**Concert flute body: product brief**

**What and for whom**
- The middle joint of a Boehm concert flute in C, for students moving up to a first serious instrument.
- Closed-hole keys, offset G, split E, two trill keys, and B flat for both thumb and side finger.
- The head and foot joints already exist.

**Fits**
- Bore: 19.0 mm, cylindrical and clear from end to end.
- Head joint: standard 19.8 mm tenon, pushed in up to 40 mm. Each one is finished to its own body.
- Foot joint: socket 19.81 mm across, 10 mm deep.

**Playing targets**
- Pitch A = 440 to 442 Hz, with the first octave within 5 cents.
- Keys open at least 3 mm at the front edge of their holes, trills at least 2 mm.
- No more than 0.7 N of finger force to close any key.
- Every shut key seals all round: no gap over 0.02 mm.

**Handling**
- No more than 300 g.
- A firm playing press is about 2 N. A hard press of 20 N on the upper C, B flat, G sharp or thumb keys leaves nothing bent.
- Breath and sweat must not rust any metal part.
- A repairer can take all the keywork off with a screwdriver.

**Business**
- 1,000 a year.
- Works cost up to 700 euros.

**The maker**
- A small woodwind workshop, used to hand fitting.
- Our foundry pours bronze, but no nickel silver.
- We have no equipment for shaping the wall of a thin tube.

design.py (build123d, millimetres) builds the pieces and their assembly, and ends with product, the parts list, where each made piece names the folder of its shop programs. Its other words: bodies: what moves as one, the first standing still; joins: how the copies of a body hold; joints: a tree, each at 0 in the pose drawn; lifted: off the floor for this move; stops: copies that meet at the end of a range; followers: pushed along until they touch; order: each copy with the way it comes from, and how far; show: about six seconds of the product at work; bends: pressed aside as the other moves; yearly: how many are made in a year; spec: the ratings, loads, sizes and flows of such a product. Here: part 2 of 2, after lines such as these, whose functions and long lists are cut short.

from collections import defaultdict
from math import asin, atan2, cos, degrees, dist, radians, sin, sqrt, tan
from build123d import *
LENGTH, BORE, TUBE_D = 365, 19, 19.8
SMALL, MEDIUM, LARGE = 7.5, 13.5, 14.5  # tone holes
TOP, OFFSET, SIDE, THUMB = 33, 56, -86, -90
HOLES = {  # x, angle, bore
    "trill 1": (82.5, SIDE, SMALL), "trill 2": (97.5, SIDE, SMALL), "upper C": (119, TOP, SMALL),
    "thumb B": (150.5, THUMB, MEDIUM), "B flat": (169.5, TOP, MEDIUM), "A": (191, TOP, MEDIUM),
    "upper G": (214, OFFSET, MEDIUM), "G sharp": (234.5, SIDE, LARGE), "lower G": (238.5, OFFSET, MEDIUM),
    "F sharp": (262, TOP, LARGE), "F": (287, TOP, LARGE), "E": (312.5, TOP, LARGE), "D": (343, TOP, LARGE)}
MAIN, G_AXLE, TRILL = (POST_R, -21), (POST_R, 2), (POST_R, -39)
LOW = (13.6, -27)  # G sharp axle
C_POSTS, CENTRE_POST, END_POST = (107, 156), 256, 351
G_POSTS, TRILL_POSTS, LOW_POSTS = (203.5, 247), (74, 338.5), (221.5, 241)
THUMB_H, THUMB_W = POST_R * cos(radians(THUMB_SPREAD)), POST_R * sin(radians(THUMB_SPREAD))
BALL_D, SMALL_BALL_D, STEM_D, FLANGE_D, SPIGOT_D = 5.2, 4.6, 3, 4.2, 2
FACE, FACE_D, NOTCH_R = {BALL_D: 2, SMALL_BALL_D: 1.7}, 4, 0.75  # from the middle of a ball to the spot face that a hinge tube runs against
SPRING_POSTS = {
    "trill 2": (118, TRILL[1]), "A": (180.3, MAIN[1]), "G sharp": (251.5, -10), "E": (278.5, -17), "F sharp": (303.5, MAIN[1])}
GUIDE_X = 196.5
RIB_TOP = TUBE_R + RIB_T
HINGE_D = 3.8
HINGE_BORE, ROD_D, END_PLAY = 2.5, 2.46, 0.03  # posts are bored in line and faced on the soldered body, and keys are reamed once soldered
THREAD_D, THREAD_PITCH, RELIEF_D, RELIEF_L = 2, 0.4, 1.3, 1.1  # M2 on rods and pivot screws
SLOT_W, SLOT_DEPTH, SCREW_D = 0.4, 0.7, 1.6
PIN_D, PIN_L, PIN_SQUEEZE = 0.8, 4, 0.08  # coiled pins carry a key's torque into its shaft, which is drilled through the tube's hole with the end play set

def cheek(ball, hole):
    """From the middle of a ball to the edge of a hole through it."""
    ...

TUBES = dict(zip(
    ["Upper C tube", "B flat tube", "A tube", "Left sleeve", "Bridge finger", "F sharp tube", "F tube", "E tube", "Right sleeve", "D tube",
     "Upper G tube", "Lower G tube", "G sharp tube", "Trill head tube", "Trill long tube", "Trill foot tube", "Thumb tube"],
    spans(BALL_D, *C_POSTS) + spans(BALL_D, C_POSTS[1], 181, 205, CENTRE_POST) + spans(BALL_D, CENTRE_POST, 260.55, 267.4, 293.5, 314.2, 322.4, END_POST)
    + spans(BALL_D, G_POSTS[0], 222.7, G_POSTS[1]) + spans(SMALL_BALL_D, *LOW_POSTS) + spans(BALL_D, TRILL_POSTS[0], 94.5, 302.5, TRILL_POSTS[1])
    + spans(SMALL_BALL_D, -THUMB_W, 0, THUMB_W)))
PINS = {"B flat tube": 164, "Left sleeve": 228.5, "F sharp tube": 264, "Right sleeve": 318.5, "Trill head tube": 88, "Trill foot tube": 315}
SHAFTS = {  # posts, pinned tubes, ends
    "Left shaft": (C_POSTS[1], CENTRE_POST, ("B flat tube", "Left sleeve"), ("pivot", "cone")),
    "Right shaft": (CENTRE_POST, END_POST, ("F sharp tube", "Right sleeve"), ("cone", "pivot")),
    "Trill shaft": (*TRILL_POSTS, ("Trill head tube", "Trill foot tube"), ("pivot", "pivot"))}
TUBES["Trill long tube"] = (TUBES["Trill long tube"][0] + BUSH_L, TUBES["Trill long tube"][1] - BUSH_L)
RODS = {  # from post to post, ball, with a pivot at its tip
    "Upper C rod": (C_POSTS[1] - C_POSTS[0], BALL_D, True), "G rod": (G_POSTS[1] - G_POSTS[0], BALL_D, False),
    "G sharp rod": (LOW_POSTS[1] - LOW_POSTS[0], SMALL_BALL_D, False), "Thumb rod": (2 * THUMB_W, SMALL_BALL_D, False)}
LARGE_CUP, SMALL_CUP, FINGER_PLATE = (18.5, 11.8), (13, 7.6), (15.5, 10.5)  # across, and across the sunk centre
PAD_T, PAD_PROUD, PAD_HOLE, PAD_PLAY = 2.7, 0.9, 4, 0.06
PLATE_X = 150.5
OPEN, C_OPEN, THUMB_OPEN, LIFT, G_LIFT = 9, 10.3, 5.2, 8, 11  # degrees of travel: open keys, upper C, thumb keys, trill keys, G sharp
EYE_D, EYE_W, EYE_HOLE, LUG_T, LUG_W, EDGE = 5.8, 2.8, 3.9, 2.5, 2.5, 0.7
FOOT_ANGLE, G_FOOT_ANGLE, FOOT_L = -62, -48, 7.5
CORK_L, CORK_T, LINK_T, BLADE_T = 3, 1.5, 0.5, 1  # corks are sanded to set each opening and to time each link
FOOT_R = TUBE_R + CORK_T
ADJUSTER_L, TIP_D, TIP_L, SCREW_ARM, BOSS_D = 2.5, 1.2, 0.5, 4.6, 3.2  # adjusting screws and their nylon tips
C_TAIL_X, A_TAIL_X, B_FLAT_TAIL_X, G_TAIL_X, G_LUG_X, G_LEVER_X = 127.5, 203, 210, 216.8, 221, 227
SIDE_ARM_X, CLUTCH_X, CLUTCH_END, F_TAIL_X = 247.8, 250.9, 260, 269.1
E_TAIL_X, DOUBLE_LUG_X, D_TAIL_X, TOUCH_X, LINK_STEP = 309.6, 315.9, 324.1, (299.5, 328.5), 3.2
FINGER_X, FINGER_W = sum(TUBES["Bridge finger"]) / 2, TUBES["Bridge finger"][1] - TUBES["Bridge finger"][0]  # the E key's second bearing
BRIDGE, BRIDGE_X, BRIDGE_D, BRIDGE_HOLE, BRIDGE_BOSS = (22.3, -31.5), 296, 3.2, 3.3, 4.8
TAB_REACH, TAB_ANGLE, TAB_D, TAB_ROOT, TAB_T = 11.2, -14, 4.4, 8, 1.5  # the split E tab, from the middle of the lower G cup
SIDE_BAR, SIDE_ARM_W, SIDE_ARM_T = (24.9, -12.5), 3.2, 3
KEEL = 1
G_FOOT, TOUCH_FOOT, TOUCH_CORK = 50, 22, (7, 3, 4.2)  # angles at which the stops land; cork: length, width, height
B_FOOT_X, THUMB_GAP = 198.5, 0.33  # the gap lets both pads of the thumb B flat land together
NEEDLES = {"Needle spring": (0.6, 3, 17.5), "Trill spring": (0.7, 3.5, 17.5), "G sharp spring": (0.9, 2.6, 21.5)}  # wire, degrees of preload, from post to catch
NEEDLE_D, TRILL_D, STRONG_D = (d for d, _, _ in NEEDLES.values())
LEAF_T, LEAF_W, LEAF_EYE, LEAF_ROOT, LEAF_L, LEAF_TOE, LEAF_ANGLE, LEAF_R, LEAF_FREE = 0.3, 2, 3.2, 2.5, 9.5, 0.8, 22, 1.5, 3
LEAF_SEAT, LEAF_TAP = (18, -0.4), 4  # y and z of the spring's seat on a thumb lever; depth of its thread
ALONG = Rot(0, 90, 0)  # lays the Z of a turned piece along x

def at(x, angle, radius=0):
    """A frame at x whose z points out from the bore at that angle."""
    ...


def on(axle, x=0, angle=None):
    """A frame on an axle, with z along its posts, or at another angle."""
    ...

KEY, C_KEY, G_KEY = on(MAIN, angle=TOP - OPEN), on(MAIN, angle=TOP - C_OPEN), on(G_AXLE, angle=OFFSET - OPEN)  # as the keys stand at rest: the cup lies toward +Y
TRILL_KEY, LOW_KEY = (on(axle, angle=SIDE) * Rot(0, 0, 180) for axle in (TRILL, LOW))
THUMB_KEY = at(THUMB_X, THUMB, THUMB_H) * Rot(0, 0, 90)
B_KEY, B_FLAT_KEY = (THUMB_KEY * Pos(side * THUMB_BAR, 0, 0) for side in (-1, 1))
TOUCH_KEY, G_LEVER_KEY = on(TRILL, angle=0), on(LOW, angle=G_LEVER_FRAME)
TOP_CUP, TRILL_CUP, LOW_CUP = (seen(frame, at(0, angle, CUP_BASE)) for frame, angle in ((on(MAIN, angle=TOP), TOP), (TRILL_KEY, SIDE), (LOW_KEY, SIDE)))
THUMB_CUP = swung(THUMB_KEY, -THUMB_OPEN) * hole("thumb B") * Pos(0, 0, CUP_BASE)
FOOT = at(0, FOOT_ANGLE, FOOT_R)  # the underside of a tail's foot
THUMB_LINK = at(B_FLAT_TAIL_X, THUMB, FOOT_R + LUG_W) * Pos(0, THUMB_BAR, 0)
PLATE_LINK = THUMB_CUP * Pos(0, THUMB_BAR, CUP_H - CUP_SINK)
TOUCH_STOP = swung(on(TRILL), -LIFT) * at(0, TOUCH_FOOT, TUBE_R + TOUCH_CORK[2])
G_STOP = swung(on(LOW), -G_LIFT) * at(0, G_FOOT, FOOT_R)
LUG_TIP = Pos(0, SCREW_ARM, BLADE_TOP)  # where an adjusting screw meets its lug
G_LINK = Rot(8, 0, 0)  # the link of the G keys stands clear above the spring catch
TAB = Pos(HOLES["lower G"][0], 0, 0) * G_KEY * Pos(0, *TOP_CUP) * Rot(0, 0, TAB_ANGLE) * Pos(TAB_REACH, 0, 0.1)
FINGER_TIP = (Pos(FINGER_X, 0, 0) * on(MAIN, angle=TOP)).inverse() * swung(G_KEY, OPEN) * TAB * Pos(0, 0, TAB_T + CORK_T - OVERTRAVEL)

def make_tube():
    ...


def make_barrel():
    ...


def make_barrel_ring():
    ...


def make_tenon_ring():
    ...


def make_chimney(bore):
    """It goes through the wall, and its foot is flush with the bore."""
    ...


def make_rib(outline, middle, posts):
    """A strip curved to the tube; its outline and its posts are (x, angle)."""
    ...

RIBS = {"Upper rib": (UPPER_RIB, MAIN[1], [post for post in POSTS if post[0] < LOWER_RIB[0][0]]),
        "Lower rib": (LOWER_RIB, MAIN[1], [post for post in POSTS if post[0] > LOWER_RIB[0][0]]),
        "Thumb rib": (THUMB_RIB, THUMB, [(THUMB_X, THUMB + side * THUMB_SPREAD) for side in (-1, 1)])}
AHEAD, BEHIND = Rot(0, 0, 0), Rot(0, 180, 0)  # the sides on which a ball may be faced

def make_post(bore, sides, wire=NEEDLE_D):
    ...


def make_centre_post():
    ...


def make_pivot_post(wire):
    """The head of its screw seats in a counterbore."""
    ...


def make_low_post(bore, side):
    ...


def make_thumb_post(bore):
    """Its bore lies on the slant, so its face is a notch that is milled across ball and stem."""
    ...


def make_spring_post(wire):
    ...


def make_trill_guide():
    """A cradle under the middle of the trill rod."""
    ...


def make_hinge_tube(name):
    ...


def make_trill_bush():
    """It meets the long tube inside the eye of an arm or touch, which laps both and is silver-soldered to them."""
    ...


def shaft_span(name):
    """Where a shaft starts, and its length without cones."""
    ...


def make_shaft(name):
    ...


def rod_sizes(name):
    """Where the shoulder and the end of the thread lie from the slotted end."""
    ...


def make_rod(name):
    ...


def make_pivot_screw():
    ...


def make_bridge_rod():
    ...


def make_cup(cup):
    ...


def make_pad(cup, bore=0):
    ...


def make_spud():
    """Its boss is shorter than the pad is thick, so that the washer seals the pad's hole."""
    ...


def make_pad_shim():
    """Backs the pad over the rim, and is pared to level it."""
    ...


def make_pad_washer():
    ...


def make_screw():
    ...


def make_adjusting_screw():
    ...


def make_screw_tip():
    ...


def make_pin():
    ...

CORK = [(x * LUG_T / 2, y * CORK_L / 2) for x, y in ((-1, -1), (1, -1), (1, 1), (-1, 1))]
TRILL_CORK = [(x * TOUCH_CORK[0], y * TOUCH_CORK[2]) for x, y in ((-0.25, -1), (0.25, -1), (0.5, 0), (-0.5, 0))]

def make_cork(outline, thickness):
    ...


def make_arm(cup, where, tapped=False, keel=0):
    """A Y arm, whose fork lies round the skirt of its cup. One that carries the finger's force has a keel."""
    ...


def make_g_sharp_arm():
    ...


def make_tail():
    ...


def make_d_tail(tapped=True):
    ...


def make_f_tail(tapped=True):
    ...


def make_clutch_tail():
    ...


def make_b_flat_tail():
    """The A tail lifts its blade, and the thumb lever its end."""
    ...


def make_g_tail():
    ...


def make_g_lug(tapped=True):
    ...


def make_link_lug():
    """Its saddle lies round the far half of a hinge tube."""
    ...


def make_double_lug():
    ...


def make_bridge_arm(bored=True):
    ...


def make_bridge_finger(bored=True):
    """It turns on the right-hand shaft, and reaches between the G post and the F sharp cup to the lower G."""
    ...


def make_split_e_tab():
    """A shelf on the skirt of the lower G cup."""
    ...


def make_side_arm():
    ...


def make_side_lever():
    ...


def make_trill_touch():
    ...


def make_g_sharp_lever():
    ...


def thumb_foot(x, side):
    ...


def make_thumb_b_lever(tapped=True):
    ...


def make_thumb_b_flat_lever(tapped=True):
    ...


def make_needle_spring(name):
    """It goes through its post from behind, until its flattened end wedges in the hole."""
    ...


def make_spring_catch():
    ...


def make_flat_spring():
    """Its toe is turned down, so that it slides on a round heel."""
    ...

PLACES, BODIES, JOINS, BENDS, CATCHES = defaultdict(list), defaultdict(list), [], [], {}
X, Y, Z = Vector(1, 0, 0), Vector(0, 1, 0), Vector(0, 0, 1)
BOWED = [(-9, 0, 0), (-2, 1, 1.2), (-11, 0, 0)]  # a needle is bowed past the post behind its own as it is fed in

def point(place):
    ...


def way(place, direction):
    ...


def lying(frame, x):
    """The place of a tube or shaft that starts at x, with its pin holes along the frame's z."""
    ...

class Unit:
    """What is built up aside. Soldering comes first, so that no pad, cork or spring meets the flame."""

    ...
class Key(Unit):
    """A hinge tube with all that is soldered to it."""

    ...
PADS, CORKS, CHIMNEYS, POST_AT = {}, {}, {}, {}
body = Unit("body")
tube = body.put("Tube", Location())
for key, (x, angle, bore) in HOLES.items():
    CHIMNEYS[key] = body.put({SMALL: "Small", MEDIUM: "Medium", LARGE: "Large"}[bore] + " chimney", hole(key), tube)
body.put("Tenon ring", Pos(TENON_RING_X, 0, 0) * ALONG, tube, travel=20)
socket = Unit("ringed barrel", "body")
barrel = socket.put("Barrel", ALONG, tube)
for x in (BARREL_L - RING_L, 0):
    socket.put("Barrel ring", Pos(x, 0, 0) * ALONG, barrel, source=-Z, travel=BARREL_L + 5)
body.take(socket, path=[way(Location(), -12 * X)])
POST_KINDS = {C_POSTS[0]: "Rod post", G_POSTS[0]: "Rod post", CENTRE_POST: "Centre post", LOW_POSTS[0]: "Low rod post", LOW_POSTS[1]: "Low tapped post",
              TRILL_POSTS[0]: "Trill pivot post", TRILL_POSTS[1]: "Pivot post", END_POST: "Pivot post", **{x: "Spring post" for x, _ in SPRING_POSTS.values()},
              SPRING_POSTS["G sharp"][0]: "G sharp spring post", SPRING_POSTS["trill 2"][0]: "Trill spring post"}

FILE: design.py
for name, (_, middle, posts) in RIBS.items():
    strap = Unit(name + " with its posts", "body")
    rib = strap.put(name, at(0, middle), tube)
    for x, angle in posts:
        if name == "Thumb rib":
            kind, turn = ("Thumb rod post", 90) if angle < THUMB else ("Thumb tapped post", -90)
        else:
            kind, turn = POST_KINDS.get(x, "Tapped post"), 180 * (x in (TRILL_POSTS[1], END_POST))
        POST_AT[x, angle] = strap.put(kind, at(x, angle, RIB_TOP) * Rot(0, 0, turn), rib)
    if name == "Upper rib":
        strap.put("Trill guide", on(TRILL, GUIDE_X), rib)
    body.take(strap, path=[way(at(0, middle), 15 * Z)])

upper_c = Key("upper C", "Upper C tube", C_KEY)
upper_c.arm("Upper C arm", "upper C", size="Small")
upper_c.spring(MAIN, (C_POSTS[0], MAIN[1]), 1)
upper_c.tail("Tail", C_TAIL_X)
upper_c.put("Finger plate", Pos(PLATE_X, 0, 0) * C_KEY * Pos(0, *TOP_CUP), upper_c.eye("Plate arm", PLATE_X), source=Y)

b_flat = Key("B flat", "B flat tube", KEY)
b_flat.arm("Cup arm", "B flat")
b_flat.spring(MAIN, (C_POSTS[1], MAIN[1]), 1)

a_key = Key("A", "A tube", KEY)
a_key.arm("Cup arm", "A")
a_key.spring(MAIN, SPRING_POSTS["A"], 1)
a_link = a_key.put("Link cork", Pos(A_TAIL_X, 0, 0) * FOOT * Pos(0, 1, LUG_W), a_key.tail("Tail", A_TAIL_X), "glue", travel=3)

left_sleeve = Key("left sleeve", "Left sleeve", KEY, "B flat")
left_sleeve.eye("B flat tail", B_FLAT_TAIL_X)
side_arm = left_sleeve.eye("Side arm", SIDE_ARM_X)
left_sleeve.eye("Clutch tail", CLUTCH_X)

left_sleeve.put("Side lever", at(SIDE_ARM_X + SIDE_ARM_T / 2, SIDE_BAR[1], SIDE_BAR[0]) * Rot(SIDE_BAR[1], 0, -90), side_arm, source=Y)

f_sharp = Key("F sharp", "F sharp tube", KEY)
f_link = f_sharp.put("Link lug", Pos(F_TAIL_X - LINK_STEP, 0, 0) * KEY, f_sharp.tube, source=Y)
f_sharp.arm("Cup arm", "F sharp", side=-1)

f_key = Key("F", "F tube", KEY)
f_tail = f_key.tail("F tail", F_TAIL_X)
clutch = f_key.put("Link cork", Pos(CLUTCH_END - CORK_L / 2, 0, 0) * FOOT * Pos(0, 1.5, BLADE_T), f_tail, "glue", travel=3)
f_key.spring(MAIN, (CENTRE_POST, MAIN[1]), 1, path=BOWED)
f_key.arm("Cup arm", "F")
f_screw = f_key.adjuster(F_TAIL_X)

e_key = Key("E", "E tube", KEY)
bridge_arm = e_key.eye("Bridge arm", BRIDGE_X)
e_key.spring(MAIN, SPRING_POSTS["E"], 1, bridge_arm, path=BOWED)
e_key.tail("Tail", E_TAIL_X)
e_key.arm("E arm", "E")
bridge = e_key.put("Bridge rod", on(BRIDGE, FINGER_X - FINGER_W / 2) * ALONG, bridge_arm, source=-Z)
e_key.put("Bridge finger", Pos(FINGER_X, 0, 0) * KEY, bridge, source=-X)

e_screw, bridge_screw = e_key.adjuster(HOLES["E"][0]), e_key.adjuster(FINGER_X, FINGER_TIP)

right_sleeve = Key("right sleeve", "Right sleeve", KEY, "F sharp")
right_sleeve.eye("Double lug", DOUBLE_LUG_X)
right_sleeve.spring(MAIN, SPRING_POSTS["F sharp"], 1)

d_key = Key("D", "D tube", KEY)
d_key.tail("D tail", D_TAIL_X)
d_key.spring(MAIN, (END_POST, MAIN[1]), -1)
d_key.arm("Cup arm", "D")
d_screw = d_key.adjuster(D_TAIL_X)

upper_g = Key("upper G", "Upper G tube", G_KEY)
upper_g.arm("Cup arm", "upper G")
g_tail = upper_g.put("G tail", Pos(G_TAIL_X, 0, 0) * G_KEY, upper_g.tube, source=X)
upper_g.cork(g_tail, at(G_TAIL_X, G_FOOT_ANGLE, FOOT_R), "upper G")
upper_g.spring(G_AXLE, (G_POSTS[0], G_AXLE[1]), 1, upper_g.eye("G lug", G_LUG_X, G_KEY * G_LINK))
g_screw = upper_g.adjuster(G_LUG_X, G_LINK * LUG_TIP)

lower_g = Key("lower G", "Lower G tube", G_KEY)
g_link = lower_g.put("Link lug", Pos(G_LUG_X + LINK_STEP, 0, 0) * G_KEY * G_LINK * Rot(0, 180, 0), lower_g.tube, source=Y)
lower_g.spring(G_AXLE, (G_POSTS[1], G_AXLE[1]), -1)
lower_g.arm("Cup arm", "lower G")
tab = lower_g.put("Split E tab", TAB, lower_g.last_cup, source=X)

g_sharp = Key("G sharp", "G sharp tube", LOW_KEY)
g_sharp.cork(g_sharp.eye("G sharp lever", G_LEVER_X, G_LEVER_KEY), Pos(G_LEVER_X, 0, 0) * G_STOP, "G sharp")
g_sharp.arm("G sharp arm", "G sharp", LOW_CUP)
g_sharp.spring(LOW, SPRING_POSTS["G sharp"], -1, piece="G sharp spring")

trill_1, trill_2 = Key("trill 1", "Trill head tube", TRILL_KEY), Key("trill 2", "Trill long tube", TRILL_KEY)
trill_foot = Key("trill foot", "Trill foot tube", TRILL_KEY, "trill 1")
for key, post, toward, touch, x in ((trill_1, (TRILL_POSTS[0], TRILL[1]), 1, trill_foot, TOUCH_X[1]), (trill_2, SPRING_POSTS["trill 2"], -1, trill_2, TOUCH_X[0])):
    key.arm("Trill arm", key.name, TRILL_CUP, "Small")
    key.spring(TRILL, post, toward, piece="Trill spring")
    CORKS[key.name] = touch.put("Trill cork", Pos(x, 0, 0) * TOUCH_STOP * Rot(90, 90, 0) * Pos(0, 0, -TOUCH_CORK[1] / 2), touch.eye("Trill touch", x, TOUCH_KEY), "glue", -Y, 3)
for x, turn, holder in zip(TUBES["Trill long tube"], (180, 0), ("Trill arm-2", "Trill touch-2")):
    trill_2.put("Trill bush", lying(TRILL_KEY, x) * Rot(0, turn, 0), holder)

thumb_b, thumb_b_flat = (Key(name, "Thumb tube", THUMB_KEY, start=THUMB_KEY * Pos(x, 0, 0) * ALONG)
                         for name, x in (("thumb B", TUBES["Thumb tube"][0]), ("thumb B flat", END_PLAY)))
for key, piece, frame, foot in ((thumb_b, "Thumb B lever", B_KEY, thumb_foot(B_FOOT_X, -1)),
                                (thumb_b_flat, "Thumb B flat lever", B_FLAT_KEY, thumb_foot(B_FLAT_TAIL_X, 1))):
    key.lever = key.put(piece, frame, key.tube, source=X, travel=20)
    key.cork(key.lever, foot, key.name)
    seat = frame * Pos(0, *LEAF_SEAT) * Rot(180, 0, 0) * Rot(0, 0, 90)
    BENDS.append([key.put("Flat spring", seat, join=None), "Thumb rib-1"])
    key.put("Screw", seat * Pos(0, 0, LEAF_T), join=None)
PADS["thumb B"] = thumb_b.cup(thumb_b.lever, THUMB_CUP, "Large", -Z)
thumb_link = thumb_b_flat.put("Link cork", THUMB_LINK * Rot(0, 0, 90), thumb_b_flat.lever, "glue", travel=3)
plate_link = thumb_b_flat.put("Link cork", PLATE_LINK, thumb_b_flat.lever, "glue", -Z, 3)


def section(name, shaft, frame, keys):
    """Keys in a row on a shaft, with two of their tubes pinned to it."""
    (start, length), pinned = shaft_span(shaft), SHAFTS[shaft][2]
    unit = Unit(name, keys[0].body)
    for key in keys:
        unit.take(key, path=[way(KEY, 30 * (Z if key is e_key else X))])
    copy = unit.put(shaft, lying(frame, start), join=None, travel=length + 5)
    for tube in pinned:
        JOINS.append([unit.put("Pin", Pos(PINS[tube], 0, 0) * frame * Pos(0, 0, -PIN_L / 2), copy, "press", -Z, 6), tube + "-1", "press"])
    return unit


def mount(unit, angle):
    body.take(unit, **{"from": way(at(0, angle), Z), "travel": 40})


def screw_in(name, place):
    body.put(name, place * Pos(-cheek(RODS[name][1], HINGE_BORE), 0, 0) * ALONG, join=None, source=-Z, travel=rod_sizes(name)[1] + 2)


def pivot(axle, x, toward):
    body.put("Pivot screw", on(axle, x) * Rot(0, 90 * toward, 0) * Pos(0, 0, -cheek(BALL_D, HINGE_BORE)), join=None, source=-Z, travel=8)


def swing_in(unit, toward, angle, slant, path):
    """A section's cone goes into the centre post at a slant; then its other end swings down."""
    frame = on(MAIN, CENTRE_POST + toward * FACE[BALL_D], angle)
    body.take(unit, turn={"at": point(frame * Pos(0, 0, HINGE_D / 2)), "axis": way(frame, -toward * Y), "angle": slant},
              path=[way(frame, move) for move in path])


mount(g_sharp, LOW[1])
screw_in("G sharp rod", on(LOW, LOW_POSTS[0]))
g_keys = Unit("G keys")  # held end to end until their rod is in
for key in (upper_g, lower_g):
    g_keys.take(key, path=[way(KEY, 30 * X)])
mount(g_keys, 10)
screw_in("G rod", on(G_AXLE, G_POSTS[0]))
mount(thumb_b, THUMB)
mount(thumb_b_flat, THUMB)
screw_in("Thumb rod", THUMB_KEY * Pos(-THUMB_W, 0, 0))
swing_in(section("left hand", "Left shaft", KEY, [b_flat, a_key, left_sleeve]), -1, MAIN[1], 4, [(-1.5, 0, 0.1), (0, 0, 30)])
mount(upper_c, MAIN[1])
screw_in("Upper C rod", on(MAIN, C_POSTS[0]))
mount(section("trill section", "Trill shaft", TRILL_KEY, [trill_1, trill_2, trill_foot]), TRILL[1])
pivot(TRILL, TRILL_POSTS[0], 1)
pivot(TRILL, TRILL_POSTS[1], -1)
swing_in(section("right hand", "Right shaft", KEY, [f_sharp, f_key, e_key, right_sleeve, d_key]), 1, 21, 11.5, [(1.5, 0, 0), (12.5, 0.5, 5), (0.5, 0, 3), (0, -0.5, 22)])
pivot(MAIN, END_POST, -1)
last = Unit("regulation", "lower G")  # the tab is corked once the finger stands over it
tab_cork = last.put("Stop cork", TAB * Pos(0, 0, TAB_T), tab, "glue", Y, 5)


def copies(name, piece):
    return [place * piece for place in PLACES[name]]


if __name__ == "__main__":
    assembly = Compound(children=[
        *copies("Tube", make_tube()),  # Tube
        *copies("Barrel", make_barrel()),  # Barrel
        *copies("Barrel ring", make_barrel_ring()),  # Barrel ring
        *copies("Tenon ring", make_tenon_ring()),  # Tenon ring
        *copies("Small chimney", make_chimney(SMALL)),  # Small chimney
        *copies("Medium chimney", make_chimney(MEDIUM)),  # Medium chimney
        *copies("Large chimney", make_chimney(LARGE)),  # Large chimney
        *copies("Upper rib", make_rib(*RIBS["Upper rib"])),  # Upper rib
        *copies("Lower rib", make_rib(*RIBS["Lower rib"])),  # Lower rib
        *copies("Thumb rib", make_rib(*RIBS["Thumb rib"])),  # Thumb rib
        *copies("Rod post", make_post(HINGE_BORE, [AHEAD])),  # Rod post
        *copies("Tapped post", make_post(THREAD_D, [AHEAD, BEHIND])),  # Tapped post
        *copies("Pivot post", make_pivot_post(NEEDLE_D)),  # Pivot post
        *copies("Trill pivot post", make_pivot_post(TRILL_D)),  # Trill pivot post
        *copies("Centre post", make_centre_post()),  # Centre post
        *copies("Low rod post", make_low_post(HINGE_BORE, AHEAD)),  # Low rod post
        *copies("Low tapped post", make_low_post(THREAD_D, BEHIND)),  # Low tapped post
        *copies("Thumb rod post", make_thumb_post(HINGE_BORE)),  # Thumb rod post
        *copies("Thumb tapped post", make_thumb_post(THREAD_D)),  # Thumb tapped post
        *copies("Spring post", make_spring_post(NEEDLE_D)),  # Spring post
        *copies("Trill spring post", make_spring_post(TRILL_D)),  # Trill spring post
        *copies("G sharp spring post", make_spring_post(STRONG_D)),  # G sharp spring post
        *copies("Trill guide", make_trill_guide()),  # Trill guide
        *copies("Upper C tube", make_hinge_tube("Upper C tube")),  # Upper C tube
        *copies("B flat tube", make_hinge_tube("B flat tube")),  # B flat tube
        *copies("A tube", make_hinge_tube("A tube")),  # A tube
        *copies("Left sleeve", make_hinge_tube("Left sleeve")),  # Left sleeve
        *copies("F sharp tube", make_hinge_tube("F sharp tube")),  # F sharp tube
        *copies("F tube", make_hinge_tube("F tube")),  # F tube
        *copies("E tube", make_hinge_tube("E tube")),  # E tube
        *copies("Right sleeve", make_hinge_tube("Right sleeve")),  # Right sleeve
        *copies("D tube", make_hinge_tube("D tube")),  # D tube
        *copies("Upper G tube", make_hinge_tube("Upper G tube")),  # Upper G tube
        *copies("Lower G tube", make_hinge_tube("Lower G tube")),  # Lower G tube
        *copies("G sharp tube", make_hinge_tube("G sharp tube")),  # G sharp tube
        *copies("Trill head tube", make_hinge_tube("Trill head tube")),  # Trill head tube
        *copies("Trill long tube", make_hinge_tube("Trill long tube")),  # Trill long tube
        *copies("Trill bush", make_trill_bush()),  # Trill bush
        *copies("Trill foot tube", make_hinge_tube("Trill foot tube")),  # Trill foot tube
        *copies("Thumb tube", make_hinge_tube("Thumb tube")),  # Thumb tube
        *copies("Left shaft", make_shaft("Left shaft")),  # Left shaft
        *copies("Right shaft", make_shaft("Right shaft")),  # Right shaft
        *copies("Trill shaft", make_shaft("Trill shaft")),  # Trill shaft
        *copies("Upper C rod", make_rod("Upper C rod")),  # Upper C rod
        *copies("G rod", make_rod("G rod")),  # G rod
        *copies("G sharp rod", make_rod("G sharp rod")),  # G sharp rod
        *copies("Thumb rod", make_rod("Thumb rod")),  # Thumb rod
        *copies("Pivot screw", make_pivot_screw()),  # Pivot screw
        *copies("Bridge rod", make_bridge_rod()),  # Bridge rod
        *copies("Large cup", make_cup(LARGE_CUP)),  # Large cup
        *copies("Small cup", make_cup(SMALL_CUP)),  # Small cup
        *copies("Finger plate", make_cup(FINGER_PLATE)),  # Finger plate
        *copies("Spud", make_spud()),  # Spud
        *copies("Pad shim", make_pad_shim()),  # Pad shim
        *copies("Pad washer", make_pad_washer()),  # Pad washer
        *copies("Large pad", make_pad(LARGE_CUP, PAD_HOLE)),  # Large pad
        *copies("Small pad", make_pad(SMALL_CUP)),  # Small pad
        *copies("Cup arm", make_arm(LARGE_CUP, TOP_CUP)),  # Cup arm
        *copies("E arm", make_arm(LARGE_CUP, TOP_CUP, tapped=True)),  # E arm
        *copies("Upper C arm", make_arm(SMALL_CUP, TOP_CUP, keel=KEEL)),  # Upper C arm
        *copies("Plate arm", make_arm(FINGER_PLATE, TOP_CUP, keel=KEEL)),  # Plate arm
        *copies("Trill arm", make_arm(SMALL_CUP, TRILL_CUP)),  # Trill arm
        *copies("G sharp arm", make_g_sharp_arm()),  # G sharp arm
        *copies("Tail", make_tail()),  # Tail
        *copies("D tail", make_d_tail()),  # D tail
        *copies("F tail", make_f_tail()),  # F tail
        *copies("Clutch tail", make_clutch_tail()),  # Clutch tail
        *copies("B flat tail", make_b_flat_tail()),  # B flat tail
        *copies("G tail", make_g_tail()),  # G tail
        *copies("G lug", make_g_lug()),  # G lug
        *copies("Link lug", make_link_lug()),  # Link lug
        *copies("Double lug", make_double_lug()),  # Double lug
        *copies("Bridge arm", make_bridge_arm()),  # Bridge arm
        *copies("Bridge finger", make_bridge_finger()),  # Bridge finger
        *copies("Split E tab", make_split_e_tab()),  # Split E tab
        *copies("Side arm", make_side_arm()),  # Side arm
        *copies("Side lever", make_side_lever()),  # Side lever
        *copies("Trill touch", make_trill_touch()),  # Trill touch
        *copies("G sharp lever", make_g_sharp_lever()),  # G sharp lever
        *copies("Thumb B lever", make_thumb_b_lever()),  # Thumb B lever
        *copies("Thumb B flat lever", make_thumb_b_flat_lever()),  # Thumb B flat lever
        *copies("Needle spring", make_needle_spring("Needle spring")),  # Needle spring
        *copies("Trill spring", make_needle_spring("Trill spring")),  # Trill spring
        *copies("G sharp spring", make_needle_spring("G sharp spring")),  # G sharp spring

        *copies("Spring catch", make_spring_catch()),  # Spring catch
        *copies("Flat spring", make_flat_spring()),  # Flat spring
        *copies("Trill cork", make_cork(TRILL_CORK, TOUCH_CORK[1])),  # Trill cork
        *copies("Screw", make_screw()),  # Screw
        *copies("Adjusting screw", make_adjusting_screw()),  # Adjusting screw
        *copies("Screw tip", make_screw_tip()),  # Screw tip

        *copies("Pin", make_pin()),  # Pin
        *copies("Stop cork", make_cork(CORK, CORK_T)),  # Stop cork
        *copies("Link cork", make_cork(CORK, LINK_T)),  # Link cork
    ])

SILVER, CAST, STEEL = ({"material": material, "finish": finish} for material, finish in
                       (("nickel silver", "silver"), ("phosphor bronze", "silver"), ("stainless steel 303", "stainless steel")))
SPRING, SOFT = {"material": "stainless spring steel 301", "finish": "stainless steel", "flexible": True}, {"material": "cork", "finish": "cork"}
MADE = {**{name: CAST for name in PLACES if name.split()[-1] in ("arm", "tail", "Tail", "lug", "lever", "touch", "finger")},
        **dict.fromkeys([*SHAFTS, *RODS, "Pivot screw"], STEEL), **dict.fromkeys([*NEEDLES, "Flat spring"], SPRING),
        "Pad shim": {"material": "card", "finish": "card"}, "Pad washer": {**SILVER, "finish": "nickel silver"},
        "G tail": SILVER, "Stop cork": SOFT, "Link cork": SOFT, "Trill cork": SOFT}
PAD = {"material": "felt", "finish": "#d9a21f plastic"}  # the face is yellow skin
ADJUSTER = "slotted flute adjusting screw M1.6x3 with a nylon tip and a locking patch"
BOUGHT = {"Large pad": {"bought": "flute pad 17.5 x 2.7 with a 4 hole, felt on card in two skins", **PAD},
          "Small pad": {"bought": "flute pad 12 x 2.7, felt on card in two skins", **PAD},
          "Adjusting screw": {"bought": ADJUSTER, **STEEL, "threads": [{"male": True, "d": SCREW_D, "pitch": 0.35, "from": [0, 0, 0], "to": [0, 0, ADJUSTER_L]}]},
          "Screw tip": {"bought": ADJUSTER, "material": "PA6", "finish": "white plastic"},
          "Screw": {"bought": "ISO7045 M1.6x3", **STEEL, "material": "stainless steel 304"},  # A2, as breath wets the pad screws
          "Pin": {"bought": "coiled spring pin ISO 8750 0.8x4", **STEEL}}
HINGES = {  # frame of the hinge, travel
    **{key.name: (on(MAIN, sum(TUBES[key.tube[:-2]]) / 2), C_OPEN if key is upper_c else OPEN) for key in (upper_c, b_flat, a_key, f_sharp, f_key, e_key, d_key)},
    **{key.name: (on(G_AXLE, sum(TUBES[key.tube[:-2]]) / 2), OPEN) for key in (upper_g, lower_g)},
    "G sharp": (on(LOW, G_LEVER_X), G_LIFT), "trill 1": (on(TRILL, HOLES["trill 1"][0]), LIFT), "trill 2": (on(TRILL, HOLES["trill 2"][0]), LIFT),
    "thumb B": (B_KEY, THUMB_OPEN), "thumb B flat": (B_FLAT_KEY, THUMB_OPEN)}
CLOSED = ("G sharp", "trill 1", "trill 2")
LINKS = [  # a key that follows, its piece, and the tips or corks that push on that
    ("B flat", "Clutch tail-1", clutch), ("B flat", "B flat tail-1", a_link, thumb_link), ("F sharp", f_link, f_screw), ("F sharp", "Double lug-1", e_screw, d_screw),
    ("lower G", g_link, g_screw), ("lower G", tab_cork, bridge_screw), ("thumb B", thumb_b.last_cup, plate_link)]
FINGER = 20  # newtons: a hard press, some ten times that of playing

product = {
    "name": "Concert flute body",
    "yearly": 1000,
    "pieces": {name: BOUGHT.get(name) or {"folder": name.lower().replace(" ", "_"), **MADE.get(name, SILVER)} for name in PLACES},
    "bodies": BODIES,
    "joins": JOINS,
    "joints": [{"name": name, "type": "hinge", "on": "body", "moves": name, "at": point(frame), "axis": way(frame, -X), "range": [0, travel],
                "lifted": name == "G sharp"} for name, (frame, travel) in HINGES.items()],
    "stops": [{"joint": key, "at": 0 if key in CLOSED else HINGES[key][1], "between": [pad, CHIMNEYS[key]]} for key, pad in PADS.items()]
    + [{"joint": key, "at": HINGES[key][1] if key in CLOSED else 0, "between": [cork, tube]} for key, cork in CORKS.items()],
    "followers": [{"joint": joint, "between": between, "toward": -1} for joint, *between in LINKS],
    "bends": BENDS,
    "spec": {"size": [LENGTH, None, None], "grams": 250,
             "loads": [{"joint": key, "newtons": FINGER} for key in ("upper C", "B flat", "G sharp", "thumb B", "thumb B flat")],
             "flows": [{"of": "air", "bar": 0.02, "in": point(Pos(2, 0, 0)), "out": point(Pos(LENGTH - 2, 0, 0)), "bore": BORE,
                        "open": {name: travel for name, (_, travel) in HINGES.items() if name not in CLOSED}}]},
    "order": body.hot + body.cold + last.cold,  # the body and each key are polished and plated between soldering and padding
    "show": [{"move": move, "seconds": 0.4} for move in (
        {"upper C": C_OPEN}, {"thumb B flat": THUMB_OPEN}, {"A": OPEN}, {"E": OPEN}, {"upper G": OPEN}, {"F": OPEN}, {"D": OPEN}, {"G sharp": G_LIFT}, {"G sharp": 0},
        {"F": 0, "upper G": 0}, {"E": 0}, {"D": 0, "A": 0, "thumb B flat": 0}, {"trill 2": LIFT}, {"trill 2": 0, "trill 1": LIFT}, {"trill 1": 0, "upper C": 0})],
}
